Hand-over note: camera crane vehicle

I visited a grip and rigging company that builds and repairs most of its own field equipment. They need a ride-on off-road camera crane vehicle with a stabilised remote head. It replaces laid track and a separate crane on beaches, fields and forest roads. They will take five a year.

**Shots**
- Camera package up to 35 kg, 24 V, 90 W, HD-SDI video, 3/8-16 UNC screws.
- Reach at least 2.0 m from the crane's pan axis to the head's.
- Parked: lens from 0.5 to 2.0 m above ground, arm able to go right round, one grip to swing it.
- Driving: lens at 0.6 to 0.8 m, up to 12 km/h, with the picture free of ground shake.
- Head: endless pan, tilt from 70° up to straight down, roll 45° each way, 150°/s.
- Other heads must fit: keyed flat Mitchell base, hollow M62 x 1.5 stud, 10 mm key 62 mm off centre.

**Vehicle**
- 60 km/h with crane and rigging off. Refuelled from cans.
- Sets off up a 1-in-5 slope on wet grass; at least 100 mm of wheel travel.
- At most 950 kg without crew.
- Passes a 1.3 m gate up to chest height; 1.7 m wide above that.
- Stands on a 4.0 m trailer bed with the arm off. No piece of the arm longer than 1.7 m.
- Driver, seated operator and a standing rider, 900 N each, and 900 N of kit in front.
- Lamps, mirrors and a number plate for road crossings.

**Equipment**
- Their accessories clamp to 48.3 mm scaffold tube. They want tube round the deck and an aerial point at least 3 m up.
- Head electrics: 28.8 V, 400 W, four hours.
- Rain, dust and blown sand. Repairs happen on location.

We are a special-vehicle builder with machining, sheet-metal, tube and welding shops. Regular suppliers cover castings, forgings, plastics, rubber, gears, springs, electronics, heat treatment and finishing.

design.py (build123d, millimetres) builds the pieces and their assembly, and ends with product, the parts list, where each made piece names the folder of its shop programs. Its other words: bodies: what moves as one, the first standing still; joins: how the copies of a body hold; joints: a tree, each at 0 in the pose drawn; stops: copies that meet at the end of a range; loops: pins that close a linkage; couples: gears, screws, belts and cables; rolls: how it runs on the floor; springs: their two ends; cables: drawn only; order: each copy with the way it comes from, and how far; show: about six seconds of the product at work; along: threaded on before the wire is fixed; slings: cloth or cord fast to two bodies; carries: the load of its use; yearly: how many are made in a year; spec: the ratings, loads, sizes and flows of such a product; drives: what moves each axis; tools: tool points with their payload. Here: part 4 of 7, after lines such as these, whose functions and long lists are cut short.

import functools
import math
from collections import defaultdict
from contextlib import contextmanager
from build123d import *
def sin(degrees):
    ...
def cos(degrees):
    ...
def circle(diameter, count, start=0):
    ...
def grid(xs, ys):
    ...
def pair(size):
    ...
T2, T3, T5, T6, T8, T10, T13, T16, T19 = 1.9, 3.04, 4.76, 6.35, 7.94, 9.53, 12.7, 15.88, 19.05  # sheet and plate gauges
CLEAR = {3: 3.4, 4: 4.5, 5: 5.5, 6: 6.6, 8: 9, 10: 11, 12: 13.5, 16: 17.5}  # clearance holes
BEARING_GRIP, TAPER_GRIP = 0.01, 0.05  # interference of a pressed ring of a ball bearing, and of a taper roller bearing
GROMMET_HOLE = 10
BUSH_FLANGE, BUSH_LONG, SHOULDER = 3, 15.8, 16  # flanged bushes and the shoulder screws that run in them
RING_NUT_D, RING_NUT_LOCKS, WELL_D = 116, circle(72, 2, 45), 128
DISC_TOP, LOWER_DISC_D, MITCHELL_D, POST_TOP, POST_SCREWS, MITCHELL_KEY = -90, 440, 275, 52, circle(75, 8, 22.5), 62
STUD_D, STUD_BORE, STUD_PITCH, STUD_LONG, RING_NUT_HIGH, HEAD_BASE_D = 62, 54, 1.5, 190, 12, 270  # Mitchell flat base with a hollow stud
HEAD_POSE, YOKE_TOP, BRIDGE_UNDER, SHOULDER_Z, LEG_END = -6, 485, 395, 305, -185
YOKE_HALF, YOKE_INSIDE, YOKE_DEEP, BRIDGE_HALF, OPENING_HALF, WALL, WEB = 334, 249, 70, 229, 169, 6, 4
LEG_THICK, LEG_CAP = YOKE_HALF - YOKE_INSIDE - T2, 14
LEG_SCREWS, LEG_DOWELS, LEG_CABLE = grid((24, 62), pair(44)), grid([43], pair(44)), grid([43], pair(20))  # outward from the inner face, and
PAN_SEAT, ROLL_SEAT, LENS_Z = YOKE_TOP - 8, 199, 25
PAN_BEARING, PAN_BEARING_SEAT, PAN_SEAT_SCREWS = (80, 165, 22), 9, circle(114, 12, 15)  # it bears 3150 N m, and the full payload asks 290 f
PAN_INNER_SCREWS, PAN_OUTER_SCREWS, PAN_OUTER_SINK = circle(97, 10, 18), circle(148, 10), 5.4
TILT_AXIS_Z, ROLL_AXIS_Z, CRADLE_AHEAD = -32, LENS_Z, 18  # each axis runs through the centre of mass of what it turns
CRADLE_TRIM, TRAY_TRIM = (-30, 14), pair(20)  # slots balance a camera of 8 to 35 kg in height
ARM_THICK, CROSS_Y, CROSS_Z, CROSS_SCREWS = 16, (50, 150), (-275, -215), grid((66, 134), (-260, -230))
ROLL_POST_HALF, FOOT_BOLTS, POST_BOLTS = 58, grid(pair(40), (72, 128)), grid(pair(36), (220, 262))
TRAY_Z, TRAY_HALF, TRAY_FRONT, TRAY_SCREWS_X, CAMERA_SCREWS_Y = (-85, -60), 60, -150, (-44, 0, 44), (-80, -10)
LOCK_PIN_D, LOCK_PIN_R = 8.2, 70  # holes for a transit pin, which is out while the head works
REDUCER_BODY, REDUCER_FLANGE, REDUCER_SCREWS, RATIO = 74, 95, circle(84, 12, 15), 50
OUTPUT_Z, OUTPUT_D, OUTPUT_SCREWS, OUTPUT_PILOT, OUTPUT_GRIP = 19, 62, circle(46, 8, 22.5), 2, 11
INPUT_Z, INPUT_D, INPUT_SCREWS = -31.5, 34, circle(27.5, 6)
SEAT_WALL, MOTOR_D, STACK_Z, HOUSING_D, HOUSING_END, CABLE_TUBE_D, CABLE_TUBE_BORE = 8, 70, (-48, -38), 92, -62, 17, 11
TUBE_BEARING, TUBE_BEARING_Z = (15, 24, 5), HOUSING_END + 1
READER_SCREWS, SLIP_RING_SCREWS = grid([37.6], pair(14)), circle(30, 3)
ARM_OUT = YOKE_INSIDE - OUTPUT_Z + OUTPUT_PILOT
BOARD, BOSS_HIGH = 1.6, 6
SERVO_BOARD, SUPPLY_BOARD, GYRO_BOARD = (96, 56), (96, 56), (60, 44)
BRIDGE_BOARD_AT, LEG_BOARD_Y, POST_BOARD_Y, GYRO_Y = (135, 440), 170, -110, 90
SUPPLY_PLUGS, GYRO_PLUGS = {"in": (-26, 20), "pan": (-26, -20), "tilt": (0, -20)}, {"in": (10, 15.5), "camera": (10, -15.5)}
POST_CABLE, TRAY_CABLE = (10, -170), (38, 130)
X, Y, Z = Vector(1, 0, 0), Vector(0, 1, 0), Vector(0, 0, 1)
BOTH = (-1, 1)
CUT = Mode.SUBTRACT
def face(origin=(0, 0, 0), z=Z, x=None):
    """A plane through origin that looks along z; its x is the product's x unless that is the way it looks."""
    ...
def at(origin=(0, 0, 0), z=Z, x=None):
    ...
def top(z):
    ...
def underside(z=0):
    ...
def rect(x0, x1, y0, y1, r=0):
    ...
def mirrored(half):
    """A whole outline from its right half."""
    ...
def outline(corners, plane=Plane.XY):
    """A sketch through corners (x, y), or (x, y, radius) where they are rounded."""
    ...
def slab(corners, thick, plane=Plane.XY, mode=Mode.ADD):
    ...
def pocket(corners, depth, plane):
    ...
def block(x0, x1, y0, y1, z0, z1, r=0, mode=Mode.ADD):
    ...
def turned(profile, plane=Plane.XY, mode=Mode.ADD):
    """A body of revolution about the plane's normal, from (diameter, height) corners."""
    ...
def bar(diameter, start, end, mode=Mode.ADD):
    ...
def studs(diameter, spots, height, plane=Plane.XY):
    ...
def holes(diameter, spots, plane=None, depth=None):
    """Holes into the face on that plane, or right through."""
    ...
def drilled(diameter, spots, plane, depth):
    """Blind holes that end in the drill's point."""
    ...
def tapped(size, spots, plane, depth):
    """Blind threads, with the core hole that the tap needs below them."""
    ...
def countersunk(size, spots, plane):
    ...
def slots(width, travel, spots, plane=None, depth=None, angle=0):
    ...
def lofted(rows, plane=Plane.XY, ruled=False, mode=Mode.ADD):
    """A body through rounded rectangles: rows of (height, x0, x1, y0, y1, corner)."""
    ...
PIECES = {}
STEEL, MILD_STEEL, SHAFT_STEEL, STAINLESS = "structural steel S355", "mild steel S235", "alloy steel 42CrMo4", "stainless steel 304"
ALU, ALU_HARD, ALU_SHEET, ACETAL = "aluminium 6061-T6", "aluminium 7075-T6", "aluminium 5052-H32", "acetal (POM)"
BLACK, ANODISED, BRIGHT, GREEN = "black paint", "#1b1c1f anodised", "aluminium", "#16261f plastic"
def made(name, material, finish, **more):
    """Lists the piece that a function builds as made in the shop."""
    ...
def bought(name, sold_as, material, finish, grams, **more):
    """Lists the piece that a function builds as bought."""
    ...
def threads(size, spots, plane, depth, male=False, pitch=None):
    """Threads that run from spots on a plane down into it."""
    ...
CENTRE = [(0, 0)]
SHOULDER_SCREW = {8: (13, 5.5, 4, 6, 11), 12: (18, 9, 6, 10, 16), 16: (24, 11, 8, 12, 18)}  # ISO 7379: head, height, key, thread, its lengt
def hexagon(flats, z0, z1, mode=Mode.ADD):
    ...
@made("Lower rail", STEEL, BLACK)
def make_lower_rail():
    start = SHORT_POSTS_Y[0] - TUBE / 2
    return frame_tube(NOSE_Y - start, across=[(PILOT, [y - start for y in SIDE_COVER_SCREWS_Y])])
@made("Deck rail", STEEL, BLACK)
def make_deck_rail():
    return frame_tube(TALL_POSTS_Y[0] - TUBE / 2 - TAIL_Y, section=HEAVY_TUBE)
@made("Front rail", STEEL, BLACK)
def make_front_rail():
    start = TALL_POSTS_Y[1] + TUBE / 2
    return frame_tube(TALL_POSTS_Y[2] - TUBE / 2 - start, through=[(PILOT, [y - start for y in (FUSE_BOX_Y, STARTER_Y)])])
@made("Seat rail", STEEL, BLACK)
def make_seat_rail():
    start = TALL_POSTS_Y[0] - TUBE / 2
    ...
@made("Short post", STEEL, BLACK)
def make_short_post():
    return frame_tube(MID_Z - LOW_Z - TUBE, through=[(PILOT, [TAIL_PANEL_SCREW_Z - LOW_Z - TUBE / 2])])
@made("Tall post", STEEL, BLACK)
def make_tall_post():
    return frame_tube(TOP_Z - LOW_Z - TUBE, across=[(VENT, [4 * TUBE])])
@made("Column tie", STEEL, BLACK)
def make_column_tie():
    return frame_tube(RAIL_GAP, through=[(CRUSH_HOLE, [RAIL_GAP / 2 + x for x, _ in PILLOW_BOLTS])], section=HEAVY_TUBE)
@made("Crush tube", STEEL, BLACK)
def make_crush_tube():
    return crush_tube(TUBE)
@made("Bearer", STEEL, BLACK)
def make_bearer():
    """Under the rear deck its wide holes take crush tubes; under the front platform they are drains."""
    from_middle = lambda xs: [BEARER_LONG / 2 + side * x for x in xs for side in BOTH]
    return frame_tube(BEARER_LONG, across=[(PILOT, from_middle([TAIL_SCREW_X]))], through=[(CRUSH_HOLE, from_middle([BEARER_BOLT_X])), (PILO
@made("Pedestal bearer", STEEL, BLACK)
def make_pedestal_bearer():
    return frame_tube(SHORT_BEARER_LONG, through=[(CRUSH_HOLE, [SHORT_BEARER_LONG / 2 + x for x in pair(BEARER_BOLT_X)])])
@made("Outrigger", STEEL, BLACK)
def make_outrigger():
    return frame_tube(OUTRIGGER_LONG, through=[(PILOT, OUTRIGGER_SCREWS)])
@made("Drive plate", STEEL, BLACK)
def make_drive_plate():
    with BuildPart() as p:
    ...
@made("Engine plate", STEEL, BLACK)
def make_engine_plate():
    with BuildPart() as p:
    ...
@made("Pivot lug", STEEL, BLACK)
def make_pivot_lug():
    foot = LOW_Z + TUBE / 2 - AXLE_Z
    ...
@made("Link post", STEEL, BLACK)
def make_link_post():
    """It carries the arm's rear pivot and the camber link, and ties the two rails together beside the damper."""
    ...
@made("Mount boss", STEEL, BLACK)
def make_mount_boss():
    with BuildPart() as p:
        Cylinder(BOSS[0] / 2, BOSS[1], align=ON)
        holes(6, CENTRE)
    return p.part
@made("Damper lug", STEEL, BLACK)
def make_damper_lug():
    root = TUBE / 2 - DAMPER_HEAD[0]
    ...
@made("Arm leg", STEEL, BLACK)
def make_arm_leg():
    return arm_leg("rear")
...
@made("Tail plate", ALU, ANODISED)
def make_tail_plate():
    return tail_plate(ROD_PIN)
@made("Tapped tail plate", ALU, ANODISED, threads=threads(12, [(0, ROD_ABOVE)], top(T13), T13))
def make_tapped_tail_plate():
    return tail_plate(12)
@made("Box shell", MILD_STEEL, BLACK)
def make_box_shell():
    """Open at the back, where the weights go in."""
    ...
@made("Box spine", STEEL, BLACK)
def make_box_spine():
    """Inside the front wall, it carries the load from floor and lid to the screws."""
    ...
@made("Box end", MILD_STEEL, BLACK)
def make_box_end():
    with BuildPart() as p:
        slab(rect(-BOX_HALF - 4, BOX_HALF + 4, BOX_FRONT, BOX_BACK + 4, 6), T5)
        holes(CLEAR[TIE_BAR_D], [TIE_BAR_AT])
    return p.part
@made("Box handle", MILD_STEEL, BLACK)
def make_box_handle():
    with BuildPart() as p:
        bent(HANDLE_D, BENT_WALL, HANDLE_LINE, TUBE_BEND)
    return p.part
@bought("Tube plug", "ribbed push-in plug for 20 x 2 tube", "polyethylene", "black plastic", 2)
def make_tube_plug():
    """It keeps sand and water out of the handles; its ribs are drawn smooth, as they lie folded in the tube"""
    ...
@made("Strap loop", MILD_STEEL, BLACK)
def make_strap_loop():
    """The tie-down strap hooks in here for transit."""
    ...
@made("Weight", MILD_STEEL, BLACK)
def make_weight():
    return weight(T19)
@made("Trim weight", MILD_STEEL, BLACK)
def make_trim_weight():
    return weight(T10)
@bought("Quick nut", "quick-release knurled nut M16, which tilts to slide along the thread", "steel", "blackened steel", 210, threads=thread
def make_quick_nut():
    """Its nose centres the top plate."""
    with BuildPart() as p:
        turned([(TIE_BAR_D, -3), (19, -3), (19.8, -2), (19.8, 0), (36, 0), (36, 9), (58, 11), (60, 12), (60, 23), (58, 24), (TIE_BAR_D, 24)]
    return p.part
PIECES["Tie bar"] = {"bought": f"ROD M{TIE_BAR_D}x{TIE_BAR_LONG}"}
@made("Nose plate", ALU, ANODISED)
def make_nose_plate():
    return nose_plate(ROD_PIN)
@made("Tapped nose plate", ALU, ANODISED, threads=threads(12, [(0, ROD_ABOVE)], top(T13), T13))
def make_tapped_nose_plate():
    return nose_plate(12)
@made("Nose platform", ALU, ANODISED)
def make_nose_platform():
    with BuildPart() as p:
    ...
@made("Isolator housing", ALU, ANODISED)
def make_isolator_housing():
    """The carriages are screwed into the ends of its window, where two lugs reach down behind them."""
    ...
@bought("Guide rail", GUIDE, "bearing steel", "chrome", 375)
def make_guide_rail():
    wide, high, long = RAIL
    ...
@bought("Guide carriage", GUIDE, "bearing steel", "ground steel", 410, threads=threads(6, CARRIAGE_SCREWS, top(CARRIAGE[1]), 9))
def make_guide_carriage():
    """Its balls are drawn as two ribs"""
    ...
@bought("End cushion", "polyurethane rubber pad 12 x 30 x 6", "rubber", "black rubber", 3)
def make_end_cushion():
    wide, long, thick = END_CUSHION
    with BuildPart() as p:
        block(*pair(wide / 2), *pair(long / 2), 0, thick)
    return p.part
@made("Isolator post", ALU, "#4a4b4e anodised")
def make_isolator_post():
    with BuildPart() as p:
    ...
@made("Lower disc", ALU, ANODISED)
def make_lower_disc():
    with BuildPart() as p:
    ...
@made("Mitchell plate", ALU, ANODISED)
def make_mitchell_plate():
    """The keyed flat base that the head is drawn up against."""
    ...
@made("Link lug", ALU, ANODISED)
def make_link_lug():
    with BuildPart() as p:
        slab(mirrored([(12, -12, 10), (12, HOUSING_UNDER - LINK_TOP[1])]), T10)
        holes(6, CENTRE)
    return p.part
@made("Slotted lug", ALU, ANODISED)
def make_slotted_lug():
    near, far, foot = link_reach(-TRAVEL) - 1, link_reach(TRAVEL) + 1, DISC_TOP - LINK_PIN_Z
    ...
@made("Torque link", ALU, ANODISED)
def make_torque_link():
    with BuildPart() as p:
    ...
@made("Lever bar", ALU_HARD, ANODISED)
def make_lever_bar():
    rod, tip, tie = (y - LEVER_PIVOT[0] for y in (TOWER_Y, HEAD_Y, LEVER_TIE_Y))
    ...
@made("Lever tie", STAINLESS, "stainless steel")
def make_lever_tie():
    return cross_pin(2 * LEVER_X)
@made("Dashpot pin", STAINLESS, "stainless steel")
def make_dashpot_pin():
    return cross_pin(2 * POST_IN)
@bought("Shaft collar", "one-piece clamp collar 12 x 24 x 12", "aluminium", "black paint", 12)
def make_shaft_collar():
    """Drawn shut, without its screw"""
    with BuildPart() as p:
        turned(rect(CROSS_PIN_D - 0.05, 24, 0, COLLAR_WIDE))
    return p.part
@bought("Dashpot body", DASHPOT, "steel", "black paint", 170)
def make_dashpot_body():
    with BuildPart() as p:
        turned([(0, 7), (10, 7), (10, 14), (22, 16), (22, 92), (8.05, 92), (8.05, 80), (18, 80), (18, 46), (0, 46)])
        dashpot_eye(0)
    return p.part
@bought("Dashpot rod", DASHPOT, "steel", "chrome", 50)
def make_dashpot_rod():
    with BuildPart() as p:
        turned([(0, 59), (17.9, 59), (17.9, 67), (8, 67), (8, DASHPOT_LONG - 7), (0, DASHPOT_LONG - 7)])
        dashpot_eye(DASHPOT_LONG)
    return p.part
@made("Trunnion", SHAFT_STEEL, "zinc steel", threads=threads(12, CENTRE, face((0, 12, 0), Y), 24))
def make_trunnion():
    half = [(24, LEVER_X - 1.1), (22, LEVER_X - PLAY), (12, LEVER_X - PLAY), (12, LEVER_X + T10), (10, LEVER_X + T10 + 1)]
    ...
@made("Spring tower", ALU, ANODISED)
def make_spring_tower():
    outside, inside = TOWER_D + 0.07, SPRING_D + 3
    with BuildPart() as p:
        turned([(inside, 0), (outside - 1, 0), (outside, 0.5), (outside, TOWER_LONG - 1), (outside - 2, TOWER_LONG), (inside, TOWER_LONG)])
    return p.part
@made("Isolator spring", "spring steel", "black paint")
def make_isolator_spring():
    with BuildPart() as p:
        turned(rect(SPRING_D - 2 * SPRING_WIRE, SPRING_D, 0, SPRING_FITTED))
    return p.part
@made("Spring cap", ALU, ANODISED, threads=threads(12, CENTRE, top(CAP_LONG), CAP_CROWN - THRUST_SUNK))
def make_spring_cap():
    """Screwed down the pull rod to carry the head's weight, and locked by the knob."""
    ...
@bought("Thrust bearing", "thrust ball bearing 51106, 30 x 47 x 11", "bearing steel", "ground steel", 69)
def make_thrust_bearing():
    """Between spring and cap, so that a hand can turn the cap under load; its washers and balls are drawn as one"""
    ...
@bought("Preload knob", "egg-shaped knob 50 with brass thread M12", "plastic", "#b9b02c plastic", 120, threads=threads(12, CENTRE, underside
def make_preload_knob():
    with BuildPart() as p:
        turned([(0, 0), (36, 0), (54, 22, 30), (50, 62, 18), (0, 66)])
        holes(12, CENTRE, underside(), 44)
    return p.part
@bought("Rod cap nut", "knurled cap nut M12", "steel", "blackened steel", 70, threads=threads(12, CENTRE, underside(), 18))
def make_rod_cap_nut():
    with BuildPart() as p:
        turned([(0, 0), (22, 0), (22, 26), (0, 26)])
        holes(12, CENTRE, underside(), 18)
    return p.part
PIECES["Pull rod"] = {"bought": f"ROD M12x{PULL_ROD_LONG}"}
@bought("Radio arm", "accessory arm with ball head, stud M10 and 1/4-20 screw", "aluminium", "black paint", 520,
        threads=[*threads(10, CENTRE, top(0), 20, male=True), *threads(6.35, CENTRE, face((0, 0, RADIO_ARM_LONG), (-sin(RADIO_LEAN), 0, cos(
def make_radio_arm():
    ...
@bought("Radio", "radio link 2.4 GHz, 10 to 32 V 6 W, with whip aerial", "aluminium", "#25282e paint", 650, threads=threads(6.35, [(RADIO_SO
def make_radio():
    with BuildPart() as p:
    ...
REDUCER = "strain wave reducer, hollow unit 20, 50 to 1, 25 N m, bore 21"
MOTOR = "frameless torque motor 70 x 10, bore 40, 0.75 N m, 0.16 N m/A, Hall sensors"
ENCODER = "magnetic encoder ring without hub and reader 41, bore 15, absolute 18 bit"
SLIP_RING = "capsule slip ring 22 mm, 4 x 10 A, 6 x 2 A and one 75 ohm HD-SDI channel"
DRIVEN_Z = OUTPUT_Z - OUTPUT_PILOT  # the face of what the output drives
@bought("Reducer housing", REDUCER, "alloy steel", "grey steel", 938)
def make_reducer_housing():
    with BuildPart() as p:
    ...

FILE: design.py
@bought("Reducer output", REDUCER, "bearing steel", "bright steel", 276, threads=threads(4, OUTPUT_SCREWS, top(OUTPUT_Z), 6))
def make_reducer_output():
    with BuildPart() as p:
        turned([(26.9, 2.3), (OUTPUT_D, 2.3), (OUTPUT_D, OUTPUT_Z - 0.5), (OUTPUT_D - 1, OUTPUT_Z), (31, OUTPUT_Z), (31, OUTPUT_Z - 1), (26.9, OUTPUT_Z - 1)])
        holes(4, OUTPUT_SCREWS, top(OUTPUT_Z), 6)
    return p.part


@bought("Reducer input", REDUCER, "alloy steel", "bright steel", 120, threads=threads(3, INPUT_SCREWS, underside(INPUT_Z), 4.5))
def make_reducer_input():
    with BuildPart() as p:
        turned([(21, INPUT_Z), (INPUT_D - 1, INPUT_Z), (INPUT_D, INPUT_Z + 0.5), (INPUT_D, -25.9), (26, -25.9), (26, OUTPUT_Z + 1), (21, OUTPUT_Z + 1)])
        holes(3, INPUT_SCREWS, underside(INPUT_Z), 4.5)
    return p.part


FRAMELESS_MOTOR_OD = 70  # stator's outer diameter
FRAMELESS_MOTOR_STACK = 10  # length of the lamination stack
FRAMELESS_MOTOR_LEN = 20  # stator's length over both end windings
FRAMELESS_MOTOR_GAP_D = 51  # stator's inner diameter
FRAMELESS_MOTOR_GAP = 0.6  # air gap between rotor and stator
FRAMELESS_MOTOR_BORE = 40  # rotor's bore
FRAMELESS_MOTOR_RIM = 2  # bare rim on the stack's end faces, outside the windings
FRAMELESS_MOTOR_SLOTS = 18  # stator slots
FRAMELESS_MOTOR_POLES = 20  # rotor poles


@bought("Motor stator", MOTOR, "laminated silicon steel", "steel", 89.2)
def make_frameless_motor_stack():
    with BuildPart() as stack:
        with Locations((0, 0, FRAMELESS_MOTOR_STACK / 2)):
            Cylinder(FRAMELESS_MOTOR_OD / 2, FRAMELESS_MOTOR_STACK)
            Cylinder(FRAMELESS_MOTOR_GAP_D / 2, FRAMELESS_MOTOR_STACK, mode=Mode.SUBTRACT)
        with Locations((0, 0, FRAMELESS_MOTOR_STACK / 2)):
            with PolarLocations(FRAMELESS_MOTOR_GAP_D / 2, FRAMELESS_MOTOR_SLOTS):
                Box(2.4, 1.2, FRAMELESS_MOTOR_STACK, mode=Mode.SUBTRACT)  # slot mouths between the teeth
    return stack.part


@bought("Motor windings", MOTOR, "copper, potted", "copper", 102.9)
def make_frameless_motor_windings():
    tall = (FRAMELESS_MOTOR_LEN - FRAMELESS_MOTOR_STACK) / 2
    outer, inner = FRAMELESS_MOTOR_OD / 2 - FRAMELESS_MOTOR_RIM, FRAMELESS_MOTOR_GAP_D / 2 + 1.3
    with BuildPart() as windings:
        for z in (-tall / 2, FRAMELESS_MOTOR_STACK + tall / 2):
            with Locations((0, 0, z)):
                Cylinder(outer, tall)
                Cylinder(inner, tall, mode=Mode.SUBTRACT)
        ends = windings.edges().filter_by(GeomType.CIRCLE).group_by(Axis.Z)
        chamfer(ends[0] + ends[-1], tall * 0.3)
        for z in (-tall, FRAMELESS_MOTOR_STACK + tall):
            with Locations((0, 0, z)):
                with PolarLocations((outer + inner) / 2, FRAMELESS_MOTOR_SLOTS):
                    Box(outer - inner + 2, 0.5 + FRAMELESS_MOTOR_OD / 150, tall * 1.5, mode=Mode.SUBTRACT)  # between the coils
    return windings.part


@bought("Motor rotor", MOTOR, "steel ring with neodymium magnets", "nickel", 71.6)
def make_frameless_motor_rotor():
    outer = FRAMELESS_MOTOR_GAP_D / 2 - FRAMELESS_MOTOR_GAP
    with BuildPart() as rotor:
        with Locations((0, 0, FRAMELESS_MOTOR_STACK / 2)):
            Cylinder(outer, FRAMELESS_MOTOR_STACK + 4)  # the magnets stand 2 mm out at each end
            Cylinder(FRAMELESS_MOTOR_BORE / 2, FRAMELESS_MOTOR_STACK + 4, mode=Mode.SUBTRACT)
            with PolarLocations(outer, FRAMELESS_MOTOR_POLES):
                Box((outer - FRAMELESS_MOTOR_BORE / 2) * 1.1, 0.5, FRAMELESS_MOTOR_STACK + 4, mode=Mode.SUBTRACT)  # between the magnets
    return rotor.part


HUB_WEB = 4


@made("Rotor hub", ALU, BRIGHT)
def make_rotor_hub():
    mouth, shoulder, end, web = INPUT_Z + 5, STACK_Z[1] + 2, STACK_Z[0] - 2, INPUT_Z - HUB_WEB
    with BuildPart() as p:
        turned([(INPUT_D + 1, mouth), (44, mouth), (44, shoulder), (39.96, shoulder), (39.96, end + 0.5), (39, end), (INPUT_D + 0.5, end), (INPUT_D + 0.5, web), (22, web), (22, INPUT_Z),
                (INPUT_D + 0.02, INPUT_Z), (INPUT_D + 0.02, mouth - 0.5)])
        holes(CLEAR[3], INPUT_SCREWS)
    return p.part


MOTOR_LEADS = (-27, 0)


@made("Motor housing", ALU, ANODISED)
def make_motor_housing():
    front, pilot, seat = -SEAT_WALL, REDUCER_BODY + 0.05, MOTOR_D + 0.05
    bearing, lip = TUBE_BEARING[1] - BEARING_GRIP, TUBE_BEARING_Z + TUBE_BEARING[2]
    with BuildPart() as p:
        turned([(pilot + 1, front), (HOUSING_D, front), (HOUSING_D, HOUSING_END + 1), (HOUSING_D - 2, HOUSING_END), (44, HOUSING_END), (44, TUBE_BEARING_Z), (bearing + 0.6, TUBE_BEARING_Z), (bearing, TUBE_BEARING_Z + 0.3),
                (bearing, lip), (21.5, lip), (21.5, lip + 1), (67.5, lip + 1), (67.5, STACK_Z[0]), (seat, STACK_Z[0]), (seat, -29), (pilot, -27), (pilot, front - 0.5)])
        tapped(3, REDUCER_SCREWS, top(front), 10)
        tapped(3, READER_SCREWS, underside(HOUSING_END), 7)
        holes(7, [MOTOR_LEADS], underside(HOUSING_END), lip + 1 - HOUSING_END)
    return p.part


ENCODER_END = HOUSING_END - 10


@made("Cable tube", ALU, BRIGHT)
def make_cable_tube():
    """It turns with the output and shields the wires from the spinning input. A collar squares it in its seat, and a bearing holds it true beside the encoder ring."""
    end, collar, seat = OUTPUT_Z + OUTPUT_GRIP, OUTPUT_Z + 2, CABLE_TUBE_D + 0.03
    journal, shoulder = TUBE_BEARING[0] + BEARING_GRIP, TUBE_BEARING_Z + TUBE_BEARING[2]
    with BuildPart() as p:
        turned([(CABLE_TUBE_BORE, ENCODER_END), (14, ENCODER_END), (14.96, ENCODER_END + 0.5), (14.96, HOUSING_END), (journal, TUBE_BEARING_Z), (journal, shoulder), (CABLE_TUBE_D, shoulder), (CABLE_TUBE_D, collar - 3),
                (20, collar - 3), (20, collar), (seat, collar), (seat, end - 1), (CABLE_TUBE_D - 1, end), (CABLE_TUBE_BORE, end)])
    return p.part


@bought("Tube bearing outer ring", "BEARING 6802", "bearing steel", "ground steel", 5)
def make_tube_bearing_outer_ring():
    return bearing_ring(*TUBE_BEARING, True)


@bought("Tube bearing inner ring", "BEARING 6802", "bearing steel", "ground steel", 2)
def make_tube_bearing_inner_ring():
    return bearing_ring(*TUBE_BEARING, False)


MAGNETIC_ENCODER_D = 40.74  # ring diameter over its magnetic rim
MAGNETIC_ENCODER_BORE = 15  # bore, H7
MAGNETIC_ENCODER_WIDE = 10  # width of the magnetic rim
MAGNETIC_ENCODER_VERNIER = 63  # poles on a second track, by which the reader knows its place in the turn; 0 if incremental
MAGNETIC_ENCODER_GAP = 0.2  # air gap as drawn
MAGNETIC_ENCODER_RL = 35  # reader length, along the rim
MAGNETIC_ENCODER_RH = 25  # reader depth, away from the ring
MAGNETIC_ENCODER_RT = 10  # reader thickness, along the shaft
MAGNETIC_ENCODER_RS = 28  # between the reader's two M3 screws
MAGNETIC_ENCODER_RX = 17  # from the reader's sensing face to its screws
MAGNETIC_ENCODER_CABLE = 4.5  # cable diameter


@bought("Encoder reader", ENCODER, "zinc die casting", "zinc", 32)
def make_magnetic_encoder_reader():
    face = MAGNETIC_ENCODER_D / 2 + MAGNETIC_ENCODER_GAP
    with BuildPart() as reader:
        with Locations((face, 0, 0)):
            Box(MAGNETIC_ENCODER_RH, MAGNETIC_ENCODER_RL, MAGNETIC_ENCODER_RT, align=(Align.MIN, Align.CENTER, Align.MIN))
        fillet(reader.edges().filter_by(Axis.Z), 1.5)
        chamfer(reader.faces().sort_by(Axis.Z)[-1].edges(), 0.5)
        for wide, deep in ((3.4, MAGNETIC_ENCODER_RT), (5.8, 3.2)):  # slots for M3 socket heads, to set the air gap
            with BuildSketch(Plane.XY.offset(MAGNETIC_ENCODER_RT)):
                with Locations((face + MAGNETIC_ENCODER_RX, -MAGNETIC_ENCODER_RS / 2), (face + MAGNETIC_ENCODER_RX, MAGNETIC_ENCODER_RS / 2)):
                    SlotCenterToCenter(2, wide)
            extrude(amount=-deep, mode=Mode.SUBTRACT)
        with Locations(Location((face + MAGNETIC_ENCODER_RH, 0, MAGNETIC_ENCODER_RT / 2), (0, 90, 0))):
            Cylinder(MAGNETIC_ENCODER_CABLE / 2 + 1.2, 4, align=(Align.CENTER, Align.CENTER, Align.MIN))  # the cable's sleeve
        with Locations((face + 4, 0, MAGNETIC_ENCODER_RT)):
            Cylinder(1, 0.6, mode=Mode.SUBTRACT)  # marks the sensing point
    return reader.part


@bought("Encoder ring", ENCODER, "mild steel S235", "black magnetic rim on steel", 88)
def make_magnetic_encoder_ring():
    up = (Align.CENTER, Align.CENTER, Align.MIN)
    with BuildPart() as ring:
        Cylinder(MAGNETIC_ENCODER_D / 2, MAGNETIC_ENCODER_WIDE, align=up)
        for z in (0, MAGNETIC_ENCODER_WIDE - 0.4):  # the edges of the magnetic rim, 1.5 mm thick
            with BuildSketch(Plane.XY.offset(z)):
                Circle(MAGNETIC_ENCODER_D / 2 - 1.5)
                Circle(MAGNETIC_ENCODER_D / 2 - 1.8, mode=Mode.SUBTRACT)
            extrude(amount=0.4, mode=Mode.SUBTRACT)
        if MAGNETIC_ENCODER_VERNIER:
            with BuildSketch(Plane.XY.offset(MAGNETIC_ENCODER_WIDE / 2 - 0.15)):  # parts the two tracks
                Circle(MAGNETIC_ENCODER_D / 2 + 1)
                Circle(MAGNETIC_ENCODER_D / 2 - 0.2, mode=Mode.SUBTRACT)
            extrude(amount=0.3, mode=Mode.SUBTRACT)
        Cylinder(MAGNETIC_ENCODER_BORE / 2, MAGNETIC_ENCODER_WIDE, align=up, mode=Mode.SUBTRACT)
    return ring.part


@bought("Slip ring", SLIP_RING, "plastic", "black plastic", 26)
def make_slip_ring():
    with BuildPart() as p:
        turned([(8.1, 0), (37, 0), (37, 2.5), (22, 2.5), (22, 44), (0, 44), (0, 40), (14.1, 40), (14.1, 5), (8.1, 5)])
        holes(CLEAR[3], SLIP_RING_SCREWS)
    return p.part


@bought("Slip ring rotor", SLIP_RING, "brass", "gold", 16)
def make_slip_ring_rotor():
    with BuildPart() as p:
        turned([(0, -8), (8, -8), (8, 5.1), (14, 5.1), (14, 39.9), (0, 39.9)])
    return p.part


def output_seat(thick):
    """Where a reducer's output bolts on: pilot and relief from z = 0, the cable tube's seat, and a recess for the screw heads."""
    holes(OUTPUT_D + 0.03, CENTRE, underside(), OUTPUT_PILOT)
    holes(32, CENTRE, underside(), OUTPUT_PILOT + 2)
    holes(CABLE_TUBE_D, CENTRE)
    holes(CLEAR[4], OUTPUT_SCREWS)
    holes(56, CENTRE, top(thick), thick - OUTPUT_PILOT - OUTPUT_GRIP)


def reducer_seat(plane):
    holes(REDUCER_BODY + 0.03, CENTRE, plane, SEAT_WALL + 1)
    holes(CLEAR[3], REDUCER_SCREWS, plane, SEAT_WALL + 1)


def board_screws(size, inset=4.5):
    return grid(pair(size[0] / 2 - inset), pair(size[1] / 2 - inset))


def board_bosses(size, plane):
    studs(8, board_screws(size), BOSS_HIGH, plane)
    tapped(3, board_screws(size), plane.offset(BOSS_HIGH), 6)


ALUMINIUM_SPACER_D = 6  # outer diameter
ALUMINIUM_SPACER_BORE = 3.2  # plain bore, or the thread's major diameter
ALUMINIUM_SPACER_L = 6  # length
ALUMINIUM_SPACER_EDGE = 0.2  # edge break outside
ALUMINIUM_SPACER_LEAD = 0.15  # chamfer of the bore


@bought("Board spacer", "aluminium round spacer M3 x 6, plain, outside 6", "aluminium", "plain aluminium", 0.33)
def make_aluminium_spacer_sleeve():
    with BuildPart() as sleeve:
        Cylinder(ALUMINIUM_SPACER_D / 2, ALUMINIUM_SPACER_L, align=(Align.CENTER, Align.CENTER, Align.MIN))
        chamfer(sleeve.edges().filter_by(GeomType.CIRCLE), ALUMINIUM_SPACER_EDGE)
        Cylinder(ALUMINIUM_SPACER_BORE / 2, ALUMINIUM_SPACER_L, align=(Align.CENTER, Align.CENTER, Align.MIN), mode=Mode.SUBTRACT)
        chamfer(sleeve.edges().filter_by(GeomType.CIRCLE).sort_by(SortBy.RADIUS)[:2], ALUMINIUM_SPACER_LEAD)
    return sleeve.part


def bare_board(size, pegs=()):
    with BuildPart() as p:
        slab(rect(*pair(size[0] / 2), *pair(size[1] / 2)), BOARD)
        holes(3.2, board_screws(size))
        if pegs:
            holes(3, pegs)  # Micro-Fit 3.0 sockets
    return p.part


@made("Servo board", "FR4", "green")
def make_servo_board():
    return bare_board(SERVO_BOARD)


@made("Supply board", "FR4", "green")
def make_supply_board():
    return bare_board(SUPPLY_BOARD)


@made("Gyro board", "FR4", "green")
def make_gyro_board():
    return bare_board(GYRO_BOARD, [(x, y + math.copysign(1.7, y)) for x, y in GYRO_PLUGS.values()])


# ======== Head mount
STUD_IN = 12  # how deep the stud is screwed into the base
BEARING_TOP = YOKE_TOP + PAN_BEARING_SEAT + PAN_BEARING[2] - PAN_SEAT - DRIVEN_Z  # on the base
SOCKET_TOP = BEARING_TOP + STUD_IN
CROSSED_ROLLER, ROLLER_PITCH, ROLLER_RIDGE = "bolted crossed roller bearing 80 x 165 x 22, static 50.9 kN", 124, 6.2


@bought("Pan bearing outer ring", CROSSED_ROLLER, "bearing steel", "ground steel", 1479)
def make_pan_bearing_outer_ring():
    (_, outside, wide), bore, ridge = PAN_BEARING, ROLLER_PITCH + 0.5, ROLLER_RIDGE
    with BuildPart() as p:
        turned([(bore, 0), (outside - 2, 0), (outside, 1), (outside, wide - 1), (outside - 2, wide), (bore, wide), (bore, wide / 2 + ridge), (bore + 2 * ridge, wide / 2), (bore, wide / 2 - ridge)])
        holes(CLEAR[5], PAN_OUTER_SCREWS)
        holes(9.5, PAN_OUTER_SCREWS, top(wide), PAN_OUTER_SINK)
    return p.part


@bought("Pan bearing inner ring", CROSSED_ROLLER, "bearing steel", "ground steel", 1121, threads=threads(5, PAN_INNER_SCREWS, top(PAN_BEARING[2]), PAN_BEARING[2]))
def make_pan_bearing_inner_ring():
    """The row of crossed rollers is drawn as one ridge on it"""
    (bore, _, wide), outside, ridge = PAN_BEARING, ROLLER_PITCH - 0.5, ROLLER_RIDGE
    with BuildPart() as p:
        turned([(bore + 2, 0), (outside, 0), (outside, wide / 2 - ridge), (ROLLER_PITCH, wide / 2 - ridge), (ROLLER_PITCH + 2 * ridge, wide / 2), (ROLLER_PITCH, wide / 2 + ridge), (outside, wide / 2 + ridge),
                (outside, wide), (bore + 2, wide), (bore, wide - 1), (bore, 1)])
        holes(5, PAN_INNER_SCREWS)
    return p.part


@made("Pan bearing seat", ALU, ANODISED)
def make_pan_bearing_seat():
    """Faced to the measured height of the reducer's output, which then carries only the torque."""
    high, rim, bore, pilot = PAN_BEARING_SEAT, PAN_BEARING[1] + 0.04, REDUCER_FLANGE + 1, REDUCER_FLANGE + 4.95
    with BuildPart() as p:
        turned([(bore, -3), (pilot - 1, -3), (pilot, -2.5), (pilot, 0), (rim + 7, 0), (rim + 7, high + 3), (rim + 1, high + 3), (rim, high + 2.5), (rim, high), (133, high), (133, high - 1), (bore, high - 1)])
        countersunk(5, PAN_SEAT_SCREWS, top(high - 1))
        holes(5, PAN_OUTER_SCREWS)
    return p.part


@made("Head base", ALU, ANODISED, threads=threads(STUD_D, CENTRE, top(SOCKET_TOP), STUD_IN, pitch=STUD_PITCH))
def make_head_base():
    floor, pilot = OUTPUT_PILOT + OUTPUT_GRIP, PAN_BEARING[0] - 0.03
    with BuildPart() as p:
        turned([(OUTPUT_D + 0.03, 0), (pilot - 2, 0), (pilot, 1), (pilot, BEARING_TOP), (114, BEARING_TOP), (116, BEARING_TOP + 1), (HEAD_BASE_D - 2, BEARING_TOP + 1), (HEAD_BASE_D, BEARING_TOP + 2),
                (HEAD_BASE_D, SOCKET_TOP - 1), (HEAD_BASE_D - 2, SOCKET_TOP),
                (STUD_D, SOCKET_TOP), (STUD_D, SOCKET_TOP - STUD_IN), (STUD_D - STUD_PITCH, SOCKET_TOP - STUD_IN), (STUD_D - STUD_PITCH, floor), (CABLE_TUBE_D, floor),
                (CABLE_TUBE_D, OUTPUT_PILOT + 2), (32, OUTPUT_PILOT + 2), (32, OUTPUT_PILOT), (OUTPUT_D + 0.03, OUTPUT_PILOT)])
        holes(CLEAR[4], OUTPUT_SCREWS)
        tapped(3, SLIP_RING_SCREWS, top(floor), 6.5)
        countersunk(5, PAN_INNER_SCREWS, top(SOCKET_TOP))
        holes(10, [(MITCHELL_KEY, 0)])
    return p.part


STUD_THREAD = 18


@made("Head stud", ALU_HARD, BRIGHT, threads=[*threads(STUD_D, CENTRE, top(STUD_LONG), STUD_THREAD, True, STUD_PITCH), *threads(STUD_D, CENTRE, underside(), STUD_THREAD, True, STUD_PITCH)])
def make_head_stud():
    with BuildPart() as p:
        turned([(STUD_BORE, 0), (STUD_D - 2, 0), (STUD_D, 1), (STUD_D, STUD_LONG - 1), (STUD_D - 2, STUD_LONG), (STUD_BORE, STUD_LONG)])
    return p.part


CAP_FLANGE, SOCKET_SCREWS_ON_CAP, SOCKET_NOSE = 2, circle(34, 4, 45), (18, 2, 12)  # the socket's thread, from and to
HYBRID = "sealed hybrid connector IP67, 4 x 10 A, 6 signal contacts and one 75 ohm coax"


@made("Stud cap", ALU, ANODISED)
def make_stud_cap():
    """Sealed into the stud, it keeps rain and sand off the slip ring; the ring nut passes over it."""
    spigot = STUD_BORE - 0.1
    with BuildPart() as p:
        turned([(20.2, -10), (spigot - 2, -10), (spigot, -9), (spigot, 0), (STUD_D - 3, 0), (STUD_D - 3, CAP_FLANGE), (20.2, CAP_FLANGE)])
        tapped(3, SOCKET_SCREWS_ON_CAP, top(CAP_FLANGE), 7)
    return p.part


@bought("Head socket", f"flange socket of a {HYBRID}", "brass", "nickel", 40, threads=threads(SOCKET_NOSE[0], CENTRE, top(SOCKET_NOSE[2]), SOCKET_NOSE[2] - SOCKET_NOSE[1], True, 1))
def make_head_socket():
    nose, flange, high = SOCKET_NOSE
    with BuildPart() as p:
        turned([(0, -18), (20, -18), (20, 0), (42, 0), (42, flange), (nose, flange), (nose, high), (0, high)])
        holes(CLEAR[3], SOCKET_SCREWS_ON_CAP)
    return p.part


PLUG_AXIS, PLUG_BOOT = 13, 46


@bought("Head plug", f"keyed angle plug of a {HYBRID}", "brass", "black plastic", 70, threads=threads(SOCKET_NOSE[0], CENTRE, underside(SOCKET_NOSE[1] + 1), SOCKET_NOSE[2] - SOCKET_NOSE[1] - 1, pitch=1))
def make_head_plug():
    nose, flange, high = SOCKET_NOSE
    with BuildPart() as p:
        turned([(0, flange + 1), (25, flange + 1), (25, PLUG_AXIS + 10, 4), (0, PLUG_AXIS + 10)])
        bar(18, (0, 0, PLUG_AXIS), (0, -PLUG_BOOT, PLUG_AXIS))
        holes(nose, CENTRE, underside(), high)
    return p.part


@made("Ring nut", ALU, ANODISED, threads=threads(STUD_D, CENTRE, top(RING_NUT_HIGH), RING_NUT_HIGH, pitch=STUD_PITCH))
def make_ring_nut():
    with BuildPart() as p:
        turned([(STUD_D, 0), (RING_NUT_D, 0), (RING_NUT_D, RING_NUT_HIGH - 1), (RING_NUT_D - 2, RING_NUT_HIGH), (STUD_D, RING_NUT_HIGH)])
        holes(6.2, circle(96, 4, 45))  # for a pin spanner
        holes(5, RING_NUT_LOCKS)  # two set screws bear on the post, and jam the thread
    return p.part


# ======== Yoke
BRIDGE_DEEP, POCKET_R = YOKE_DEEP - T2, 10
BRIDGE_LINE = [(BRIDGE_HALF, YOKE_TOP), (YOKE_HALF, SHOULDER_Z + 8), (YOKE_HALF, SHOULDER_Z), (YOKE_INSIDE, SHOULDER_Z), (OPENING_HALF, BRIDGE_UNDER, 12)]

BRIDGE_COVER_SCREWS = both_sides([(56, YOKE_TOP - 8), (BRIDGE_HALF - 8, YOKE_TOP - 5), (YOKE_HALF - 12, SHOULDER_Z + 7), (YOKE_INSIDE + 6, SHOULDER_Z + 7), (100, BRIDGE_UNDER + WALL / 2)])
LEG_DOWEL_PLACES = both_sides([(YOKE_INSIDE + x, y) for x, y in LEG_DOWELS])
PAN_OPENING, PAN_CAP_SCREWS = 104, grid(pair(54), pair(54))


def bridge_outline():
    return [*BRIDGE_LINE, *[(-c[0], *c[1:]) for c in reversed(BRIDGE_LINE)]]


@made("Yoke bridge", ALU, ANODISED)
def make_yoke_bridge():
    """Pocketed from front and back, down to a web."""
    roof, floor, seat = YOKE_TOP - WALL, BRIDGE_UNDER + WALL, PAN_SEAT - SEAT_WALL
    room = [(66, seat, 4), (78, roof, POCKET_R), (BRIDGE_HALF - 6, roof, 24), (YOKE_HALF - 10, SHOULDER_Z + LEG_CAP, POCKET_R), (YOKE_INSIDE - 4, SHOULDER_Z + LEG_CAP, POCKET_R), (OPENING_HALF + 3, floor, 14)]
    with BuildPart() as p:
        slab(bridge_outline(), 2 * BRIDGE_DEEP, face((0, BRIDGE_DEEP, 0), -Y))
        for side in BOTH:
            front = face((0, side * BRIDGE_DEEP, 0), Y * side, -X * side)
            pocket([*room, *[(-x, z, r) for x, z, r in reversed(room)]], BRIDGE_DEEP - WEB / 2, front)
            tapped(3, BRIDGE_COVER_SCREWS, front, 8)
        pocket(rect(-62, 62, floor, seat, POCKET_R), 2 * WEB, face((0, -WEB, 0), -Y))
        holes(22, both_sides([(236, 395)]), face(z=-Y))
        for side in BOTH:
            holes(3, board_screws(SERVO_BOARD), face((side * BRIDGE_BOARD_AT[0], WEB / 2, BRIDGE_BOARD_AT[1]), Y), WEB)
            foot = face((side * YOKE_INSIDE, 0, SHOULDER_Z), -Z, X * side)
            holes(6, LEG_SCREWS, foot, LEG_CAP + 4)
            drilled(6, LEG_DOWELS, foot, 11)
            holes(GROMMET_HOLE, LEG_CABLE, foot, LEG_CAP + 1)
        holes(REDUCER_FLANGE + 5, CENTRE, top(YOKE_TOP), YOKE_TOP - PAN_SEAT)
        reducer_seat(top(PAN_SEAT))
        tapped(5, PAN_SEAT_SCREWS, top(YOKE_TOP), 12.5)
        holes(PAN_OPENING, CENTRE, underside(BRIDGE_UNDER), WALL + 1)
        holes(3, PAN_CAP_SCREWS, underside(BRIDGE_UNDER), WALL + 1)
    return p.part


def cover_plate(corners, screws_):
    with BuildPart() as p:
        slab(corners, T2)
        holes(CLEAR[3], screws_)
    return p.part


@made("Bridge cover", ALU_SHEET, ANODISED)
def make_bridge_cover():
    return cover_plate(bridge_outline(), BRIDGE_COVER_SCREWS)


@made("Pan cover", ALU_SHEET, ANODISED)
def make_pan_cover():
    return cover_plate(rect(-62, 62, -62, 62, 8), PAN_CAP_SCREWS)


LEG_LINE = [(-YOKE_DEEP, LEG_END, 20), (YOKE_DEEP, LEG_END, 20), (YOKE_DEEP, SHOULDER_Z), (-YOKE_DEEP, SHOULDER_Z)]
LEG_COVER_SCREWS = [*grid(pair(YOKE_DEEP - WALL / 2), (LEG_END + 30, 60)), *grid(pair(YOKE_DEEP - 7), [SHOULDER_Z - 7])]


@made("Yoke leg", ALU, ANODISED)
def make_yoke_leg():
    """Its inner face lies on z = 0, and it is pocketed from outside."""
    inside = YOKE_DEEP - WALL
    with BuildPart() as p:
        slab(LEG_LINE, LEG_THICK)
        pocket(rect(-inside, inside, LEG_END + WALL, SHOULDER_Z - LEG_CAP, 14), LEG_THICK - SEAT_WALL, top(LEG_THICK))
        for y0, y1 in ((LEG_END + WALL, TILT_AXIS_Z - LOCK_PIN_R - 14), (TILT_AXIS_Z + 56, SHOULDER_Z - LEG_CAP)):
            pocket(rect(-inside, inside, y0, y1, 14), SEAT_WALL - WEB, top(SEAT_WALL))
        reducer_seat(face((0, TILT_AXIS_Z, 0), -Z))
        holes(LOCK_PIN_D, [(0, TILT_AXIS_Z - LOCK_PIN_R)])
        board_bosses(SERVO_BOARD, face((0, LEG_BOARD_Y, WEB), Z, Y))
        tapped(3, LEG_COVER_SCREWS, top(LEG_THICK), 8)
        cap = face((0, SHOULDER_Z, 0), Y, Z)
        holes(CLEAR[6], LEG_SCREWS, cap, LEG_CAP + 1)
        drilled(6, LEG_DOWELS, cap, 10)
        holes(GROMMET_HOLE, LEG_CABLE, cap, LEG_CAP + 1)
    return p.part


@made("Leg cover", ALU_SHEET, ANODISED)
def make_leg_cover():
    return cover_plate(LEG_LINE, LEG_COVER_SCREWS)


IDLER_BEARING, IDLER_Z = (25, 47, 12), -8


@made("Idler housing", ALU, ANODISED)
def make_idler_housing():
    seat = IDLER_BEARING[1] - BEARING_GRIP
    with BuildPart() as p:
        turned([(seat + 1, 8), (REDUCER_FLANGE - 1, 8), (REDUCER_FLANGE, 7.5), (REDUCER_FLANGE, 0), (REDUCER_BODY, 0), (REDUCER_BODY, -11), (REDUCER_BODY - 2, -12), (seat - 6, -12), (seat - 6, IDLER_Z), (seat, IDLER_Z), (seat, 7.5)])
        holes(3, REDUCER_SCREWS[::2])
    return p.part


@made("Idler axle", STAINLESS, "stainless steel")
def make_idler_axle():
    seat, shoulder = IDLER_BEARING[0] + BEARING_GRIP, IDLER_Z + IDLER_BEARING[2]
    with BuildPart() as p:
        turned([(16, IDLER_Z - 2), (seat - 1, IDLER_Z - 2), (seat, IDLER_Z - 1), (seat, shoulder), (30, shoulder), (30, 11), (OUTPUT_D, 11), (OUTPUT_D, OUTPUT_Z - 0.5), (OUTPUT_D - 1, OUTPUT_Z), (16, OUTPUT_Z)])
        holes(4, OUTPUT_SCREWS[::2])
    return p.part


@bought("Idler bearing outer ring", "BEARING 6005", "bearing steel", "ground steel", 56)
def make_idler_bearing_outer_ring():
    return bearing_ring(*IDLER_BEARING, True)


@bought("Idler bearing inner ring", "BEARING 6005", "bearing steel", "ground steel", 24)
def make_idler_bearing_inner_ring():
    return bearing_ring(*IDLER_BEARING, False)


# ======== Tilt cradle and camera tray
def trim_slots(spots, trim):
    """Upright slots in which screws at those spots can be set through a range."""
    heights = [y for _, y in spots]
    low, high = min(heights) + trim[0], max(heights) + trim[1]
    slots(CLEAR[6], high - low, grid(sorted({x for x, _ in spots}), [(low + high) / 2]), angle=90)


def cradle_arm(hand):
    """About the tilt axis, with its outer face on z = 0; hand says which way along x is the back of the head."""
    (y0, y1), (z0, z1) = (y - CRADLE_AHEAD for y in CROSS_Y), (z - TILT_AXIS_Z + trim for z, trim in zip(CROSS_Z, CRADLE_TRIM))
    flip = lambda spots: [(hand * c[0], *c[1:]) for c in spots]
    with BuildPart() as p:
        slab(flip([(-48, 48, 44), (-48, -70, 60), (y0, z0, 10), (y1, z0, 10), (y1, z1 + 20, 40), (40, 48, 44)]), ARM_THICK)
        pocket(flip([(-24, -88, 10), (y0 - 22, z1 + 6, 10), (y1 - 16, z1 + 6, 10), (86, -88, 10)]), ARM_THICK - WEB, top(ARM_THICK))
        output_seat(ARM_THICK)
        holes(LOCK_PIN_D, [(0, -LOCK_PIN_R)])
        trim_slots(flip(about([(-CRADLE_AHEAD, -TILT_AXIS_Z)], CROSS_SCREWS)), CRADLE_TRIM)
    return p.part


@made("Left cradle arm", ALU, ANODISED)
def make_left_cradle_arm():
    return cradle_arm(1)


@made("Right cradle arm", ALU, ANODISED)
def make_right_cradle_arm():
    return cradle_arm(-1)


CROSS_HALF = ARM_OUT - ARM_THICK


@made("Cradle beam", ALU, ANODISED)
def make_cradle_beam():
    (y0, y1), (z0, z1) = CROSS_Y, CROSS_Z
    with BuildPart() as p:
        block(-CROSS_HALF, CROSS_HALF, y0, y1, z0, z1)
        for x0, x1, roof in ((22 - CROSS_HALF, -62, WEB), (-57, 57, 14), (62, CROSS_HALF - 22, WEB)):
            block(x0, x1, y0 + 5, y1 - 5, z0, z1 - roof, POCKET_R, CUT)
        holes(6, FOOT_BOLTS)
        for side in BOTH:
            tapped(6, [(side * y, z) for y, z in CROSS_SCREWS], face((side * CROSS_HALF, 0, 0), X * side, Y * side), 16)
    return p.part


POST_BACK, POST_FOOT_Z = ROLL_SEAT + LEG_THICK, CROSS_Z[1] + T19
POST_UNDER, POST_CABLES = POST_FOOT_Z - ROLL_AXIS_Z, both_sides([(POST_CABLE[0], POST_CABLE[1] - ROLL_AXIS_Z)])  # from the roll axis
POST_LINE = [(-ROLL_POST_HALF, POST_UNDER), (ROLL_POST_HALF, POST_UNDER), (ROLL_POST_HALF, ROLL_POST_HALF, 26), (-ROLL_POST_HALF, ROLL_POST_HALF, 26)]
POST_COVER_SCREWS = [*grid(pair(ROLL_POST_HALF - WALL / 2), [25]), *grid(pair(ROLL_POST_HALF - 7), [POST_UNDER + 7])]


@made("Roll post foot", ALU, ANODISED)
def make_roll_post_foot():
    with BuildPart() as p:
        slab(rect(*pair(ROLL_POST_HALF), CROSS_Y[0], POST_BACK, 6), T19)
        slab(rect(-24, 24, CROSS_Y[0] + 24, ROLL_SEAT - 16, 12), T19, mode=CUT)
        holes(CLEAR[6], [*FOOT_BOLTS, *POST_BOLTS])
    return p.part


@made("Roll post", ALU, ANODISED)
def make_roll_post():
    """Its front lies on z = 0, and it is pocketed from behind."""
    inside = ROLL_POST_HALF - WALL
    with BuildPart() as p:
        slab(POST_LINE, LEG_THICK)
        pocket([(-inside, POST_UNDER + LEG_CAP, POCKET_R), (inside, POST_UNDER + LEG_CAP, POCKET_R), (inside, inside, 20), (-inside, inside, 20)], LEG_THICK - SEAT_WALL, top(LEG_THICK))
        reducer_seat(underside())
        holes(GROMMET_HOLE, POST_CABLES)
        board_bosses(SERVO_BOARD, face((0, POST_BOARD_Y, SEAT_WALL), Z, Y))
        tapped(3, POST_COVER_SCREWS, top(LEG_THICK), 8)
        holes(6, [(x, y - ROLL_SEAT) for x, y in POST_BOLTS], face((0, POST_UNDER, 0), -Y), LEG_CAP + 1)
    return p.part


@made("Roll cover", ALU_SHEET, ANODISED)
def make_roll_cover():
    return cover_plate(POST_LINE, POST_COVER_SCREWS)


TRAY_BACK, TRAY_MIDDLE = ROLL_SEAT - DRIVEN_Z - ARM_THICK, sum(TRAY_Z) / 2
TRAY_SCREWS = grid(TRAY_SCREWS_X, [TRAY_MIDDLE - ROLL_AXIS_Z])
GYRO_ROOM, GYRO_COVER_SCREWS = (48, 52, 20), grid(pair(54), pair(40))
CAMERA_SCREW_D, CAMERA_SCREW_PITCH = 9.525, 25.4 / 16  # 3/8-16 UNC


@made("Roll plate", ALU, ANODISED)
def make_roll_plate():
    low, high = (z - ROLL_AXIS_Z + trim for z, trim in zip(TRAY_Z, TRAY_TRIM))
    with BuildPart() as p:
        slab(mirrored([(TRAY_HALF, low, 4), (TRAY_HALF, high, 20), (42, 44, 38)]), ARM_THICK)
        output_seat(ARM_THICK)
        trim_slots(TRAY_SCREWS, TRAY_TRIM)
    return p.part


@made("Camera tray", ALU, ANODISED)
def make_camera_tray():
    low, high = TRAY_Z
    wide, long, deep = GYRO_ROOM
    slot_middle, slot_travel = sum(CAMERA_SCREWS_Y) / 2 - 6, 130
    with BuildPart() as p:
        slab([(-TRAY_HALF, TRAY_FRONT, 12), (TRAY_HALF, TRAY_FRONT, 12), (TRAY_HALF, TRAY_BACK), (-TRAY_HALF, TRAY_BACK)], high - low, top(low))
        block(-wide, wide, GYRO_Y - long, GYRO_Y + long, low, low + deep, POCKET_R, CUT)
        board_bosses(GYRO_BOARD, face((0, GYRO_Y, low + deep), -Z, Y))
        tapped(3, GYRO_COVER_SCREWS, face((0, GYRO_Y, low), -Z), 8)
        holes(GROMMET_HOLE, both_sides([TRAY_CABLE]))
        slots(10, slot_travel, [(0, slot_middle)], angle=90)
        slots(22, slot_travel, [(0, -slot_middle)], underside(low), 13, 90)
        slots(24, slot_travel - 6, grid(pair(36), [slot_middle]), angle=90)
        tapped(6, grid(TRAY_SCREWS_X, [-TRAY_MIDDLE]), face((0, TRAY_BACK, 0), Y), 16)
    return p.part


@made("Gyro cover", ALU_SHEET, ANODISED)
def make_gyro_cover():
    return cover_plate(rect(*pair(TRAY_HALF), *pair(GYRO_ROOM[1] + 6), 6), GYRO_COVER_SCREWS)


CAMERA = "cinema camera 24 V 90 W with zoom lens and matte box"
MATTE_BOX, LENS_FRONT, LENS_LONG = (105, 75), -350, 225
LENS_MOUNT = face((0, LENS_FRONT + LENS_LONG, LENS_Z), -Y)
CAMERA_BACK, REGULATOR_SCREWS = face((0, 90, LENS_Z + 5), Y, -X), grid(pair(42), pair(55))
HOOD_ROWS = [(LENS_LONG - 62, -76, 76, -62, 62, 6), (LENS_LONG - 30, -76, 76, -62, 62, 6), (LENS_LONG, *pair(MATTE_BOX[0]), *pair(MATTE_BOX[1]), 4)]


@bought("Camera", CAMERA, "magnesium", "#2b2d33 paint", 8500, threads=threads(CAMERA_SCREW_D, grid([0], [-y for y in CAMERA_SCREWS_Y]), underside(TRAY_Z[1]), 12, pitch=CAMERA_SCREW_PITCH) + threads(4, REGULATOR_SCREWS, CAMERA_BACK, 8))
def make_camera():
    base, lid = TRAY_Z[1], LENS_Z + 85
    with BuildPart() as p:
        block(-45, 45, -140, 120, base, base + 20, 5)  # bridge plate
        block(-68, 68, -125, 90, base + 15, lid, 14)
        slab([(-100, lid), (-100, lid + 55, 14), (80, lid + 55, 14), (80, lid), (58, lid), (58, lid + 32, 8), (-78, lid + 32, 8), (-78, lid)], 26, face((-13, 0, 0), X))  # handle
        block(-125, -60, -40, 70, LENS_Z + 10, lid + 60, 8)  # video sender
        slab([(-20, 0), (20, 0), (20, 125, 5), (-20, 125, 5)], 24, face((-75, 40, lid + 45), -Y, (cos(30), 0, -sin(30))))  # its aerial
        block(60, 130, -120, -20, LENS_Z + 30, lid + 35, 10)  # lens motor's driver
        for side in BOTH:
            bar(15, (side * 30, LENS_FRONT + 65, base + 10), (side * 30, -130, base + 10))  # 15 mm lens rods at 60 mm
        holes(CAMERA_SCREW_D, grid([0], [-y for y in CAMERA_SCREWS_Y]), underside(base), 12)
        holes(4, REGULATOR_SCREWS, CAMERA_BACK, 8)
    return p.part


@bought("Camera regulator", "battery plate with DC-DC regulator, 18 to 40 V in, 24 V 120 W out", "aluminium", "#2b2d33 paint", 450)
def make_camera_regulator():
    with BuildPart() as p:
        block(-52, 52, -65, 65, 0, 50, 8)
        holes(CLEAR[4], REGULATOR_SCREWS)
        holes(8, REGULATOR_SCREWS, top(50), 40)
    return p.part


@bought("Lens with matte box", CAMERA, "aluminium", "black paint", 4200)
def make_lens():
    with BuildPart() as p:
        turned([(0, 0), (70, 0), (70, 20), (96, 24), (96, 60), (104, 62), (104, 76), (96, 78), (96, 110), (108, 112), (108, 126), (100, 128), (114, LENS_LONG - 60), (0, LENS_LONG - 60)], LENS_MOUNT)
        lofted(HOOD_ROWS, LENS_MOUNT, True)
        lofted([(LENS_LONG - 28, -66, 66, -52, 52, 4), (LENS_LONG, *pair(MATTE_BOX[0] - 4), *pair(MATTE_BOX[1] - 4), 2)], LENS_MOUNT, True, CUT)
        studs(16, grid((-50, 0, 50), [LENS_FRONT + 45]), 20, top(LENS_Z + 60))  # filter tray knobs
    return p.part


@bought("Camera screw", "camera screw 3/8-16 UNC x 22", "stainless steel", "stainless steel", 24, threads=threads(CAMERA_SCREW_D, CENTRE, top(0), 22, True, CAMERA_SCREW_PITCH))
def make_camera_screw():
    with BuildPart() as p:
        turned([(0, -22), (CAMERA_SCREW_D, -22), (CAMERA_SCREW_D, 0), (19, 0), (19, 7), (0, 7)])
        hexagon(6, 2, 7, CUT)
    return p.part


# Height, half width, depth to the front and to the back, and corner of the rain cover; it hangs in flat facets, without its small creases
COVER_ROWS = [(-378, 205, 140, 140, 110), (-318, 305, 250, 250, 200), (-195, 372, 325, 330, 270), (-40, 372, 338, 372, 290), (110, 362, 332, 366, 290), (230, 352, 280, 298, 250),
              (SHOULDER_Z + 8, 346, 215, 215, 170), (YOKE_TOP, BRIDGE_HALF + 5, YOKE_DEEP + 6, YOKE_DEEP + 6, 8)]
FILM = 0.6


def cover_section(z, x, front, back, corner):
    quarter = lambda y, angles: [(x - corner + corner * cos(a), y + corner * sin(a)) for a in angles]
    return outline(mirrored(quarter(corner - front, (-90, -60, -30, 0)) + quarter(back - corner, (0, 30, 60, 90))), top(z))


@bought("Rain cover", "rain cover of clear vinyl fabric with a zip", "clear vinyl fabric", "clear", 1200)
def make_rain_cover():
    with BuildPart() as p:
        grown = [(z + FILM * ((k == len(COVER_ROWS) - 1) - (k == 0)), *[size + FILM for size in sizes]) for k, (z, *sizes) in enumerate(COVER_ROWS)]
        for rows, mode in ((grown, Mode.ADD), (COVER_ROWS, CUT)):
            loft([cover_section(*row) for row in rows], ruled=True, mode=mode)
        holes(PAN_BEARING[1] + 10, CENTRE, top(YOKE_TOP + 1), 2)
        lofted(HOOD_ROWS, LENS_MOUNT.offset(CRADLE_AHEAD), True, CUT)
    return p.part


# ======== Where the copies go, what they move with, and in which order they are fitted
PLACES, BODIES = defaultdict(list), defaultdict(list, chassis=[])
JOINS, JOINTS, STOPS, LOOPS, COUPLES, SPRINGS, SLINGS, CABLES, DRIVES = ([] for _ in range(9))
ORDER = []
OPEN_STEPS = [ORDER]
SCREWS = {"Cap": "ISO4762", "Button": "ISO7380", "Sunk": "ISO10642", "Set": "ISO4026"}


def point(frame, x=0, y=0, z=0):
    return (frame * Pos(x, y, z)).position


def along(frame, way=Z):
    return point(frame, *way) - point(frame)


def listed(vector):
    return [round(v, 10) for v in vector]


def copy_of(name, place, body):
    PLACES[name].append(place)
    BODIES[body].append(f"{name}-{len(PLACES[name])}")
    return BODIES[body][-1]


def step(copies, way=Z, travel=100, **more):
    """One step of the assembly; way is where it comes from, a list of moves from its place outward, or a word for what is laid in place."""
    how = {"in_place": way} if isinstance(way, str) else {"path": [listed(w) for w in way]} if isinstance(way, list) else {"from": listed(way.normalized()), "travel": travel}
    OPEN_STEPS[-1].append({"put": list(copies), **how, **more})


def put(name, place, body="chassis", way=None, travel=100, **joins):
    """Fits one copy, by default from its own +z; joins such as weld=[...] name what it is fixed to."""
    copy = copy_of(name, place, body)
    step([copy], along(place) if way is None else way, travel)
    for kind, others in joins.items():
        JOINS.extend([copy, other, kind] for other in ([others] if isinstance(others, str) else others))
    return copy


def put_unit(parts, way, travel=100, **more):
    """Fits the parts of one bought unit together: (name, place, body) each."""
    copies = [copy_of(*part) for part in parts]
    step(copies, way, travel, **more)
    return copies


def put_each(name, frame, spots, body, travel, then=()):
    """Fits like copies from the frame's +z; then lists the further moves where that way isn't open to the outside."""
    copies = [copy_of(name, frame * Pos(*spot), body) for spot in spots]
    step(copies, [along(frame) * travel, *then] if then else along(frame), travel)
    return copies

def screws(kind, size, length, frame, spots=CENTRE, body="chassis", then=()):
    """Screws whose heads bear on the frame's plane."""
    name = f"{kind} screw M{size}x{length}"
    PIECES[name] = {"bought": f"{SCREWS[kind]} M{size}x{length}", "finish": "blackened steel"}
    return put_each(name, frame, spots, body, length + 2, then)


def tapping_screws(frame, spots, then=(), length=16):
    name = f"Tapping screw 4.8x{length}"
    PIECES[name] = {"bought": f"TAPPING 4.8x{length}"}
    return put_each(name, frame, spots, "chassis", length + 2, then)


def shoulder_screw(size, length, frame, body="chassis", then=()):
    name, (_, _, _, thread, tail) = f"Shoulder screw {size}x{length}", SHOULDER_SCREW[size]
    PIECES[name] = {"bought": f"shoulder screw ISO 7379 {size} x {length}, M{thread}", "material": "alloy steel", "finish": "blackened steel",
                    "threads": threads(thread, CENTRE, top(-length), tail, male=True)}
    out = along(frame) * (length + tail + 1)
    return put(name, frame, body, [out, *then] if then else out, out.length)


def nuts(size, frame, spots=CENTRE, body="chassis", kind="Lock", then=(), travel=None):
    name = f"{kind} nut M{size}"
    PIECES[name] = {"bought": f"{'ISO7040' if kind == 'Lock' else 'ISO4035'} M{size}"}
    return put_each(name, frame, spots, body, travel or 2 * size, then)


def bolts(kind, size, length, frame, spots, grip, body="chassis", then=(), nuts_then=()):
    """Screws right through, with lock nuts behind."""
    screws(kind, size, length, frame, spots, body, then)
    nuts(size, frame * at((0, 0, -grip), -Z), [(x, -y) for x, y in spots], body, then=nuts_then, travel=max(2 * size, length - grip + 2))


def dowel(size, length, frame, body, seat):
    name = f"Dowel {size}x{length}"
    PIECES[name] = {"bought": f"ISO2338 {size}x{length}"}
    return put(name, frame, body, travel=length, press=seat)


def bush(bore, frame, body, seat):
    name = f"Flanged bush {bore}"
    PIECES[name] = {"bought": f"sintered bronze flanged bush {bore} x {bore + 6} x 16", "material": "sintered bronze", "finish": "bronze"}
    return put(name, frame, body, travel=BUSH_LONG, press=seat)


@contextmanager
def group(name, way=Z, travel=300):
    """What is fitted inside is built aside, and then goes in as one."""
    OPEN_STEPS.append([])
    yield
    steps = OPEN_STEPS.pop()
    OPEN_STEPS[-1].append({"group": name, "steps": steps})
    step(["@" + name], way, travel)


def joint(name, kind, on, where, axis, moves=None, **more):
    JOINTS.append({"name": name, "type": kind, "on": on, "moves": moves or name, "at": listed(where), "axis": listed(axis), **more})


def stops(name, limits, *pairs):
    STOPS.extend({"joint": name, "at": limit, "between": list(between)} for limit, between in zip(limits, pairs))


def loop(first, second, where, axis, **more):
    LOOPS.append({"between": [first, second], "at": listed(where), "axis": listed(axis), **more})


def geared(follows, drive, ratio, between):
    COUPLES.append({"follows": follows, "drive": drive, "ratio": ratio, "between": between, "unit": True})
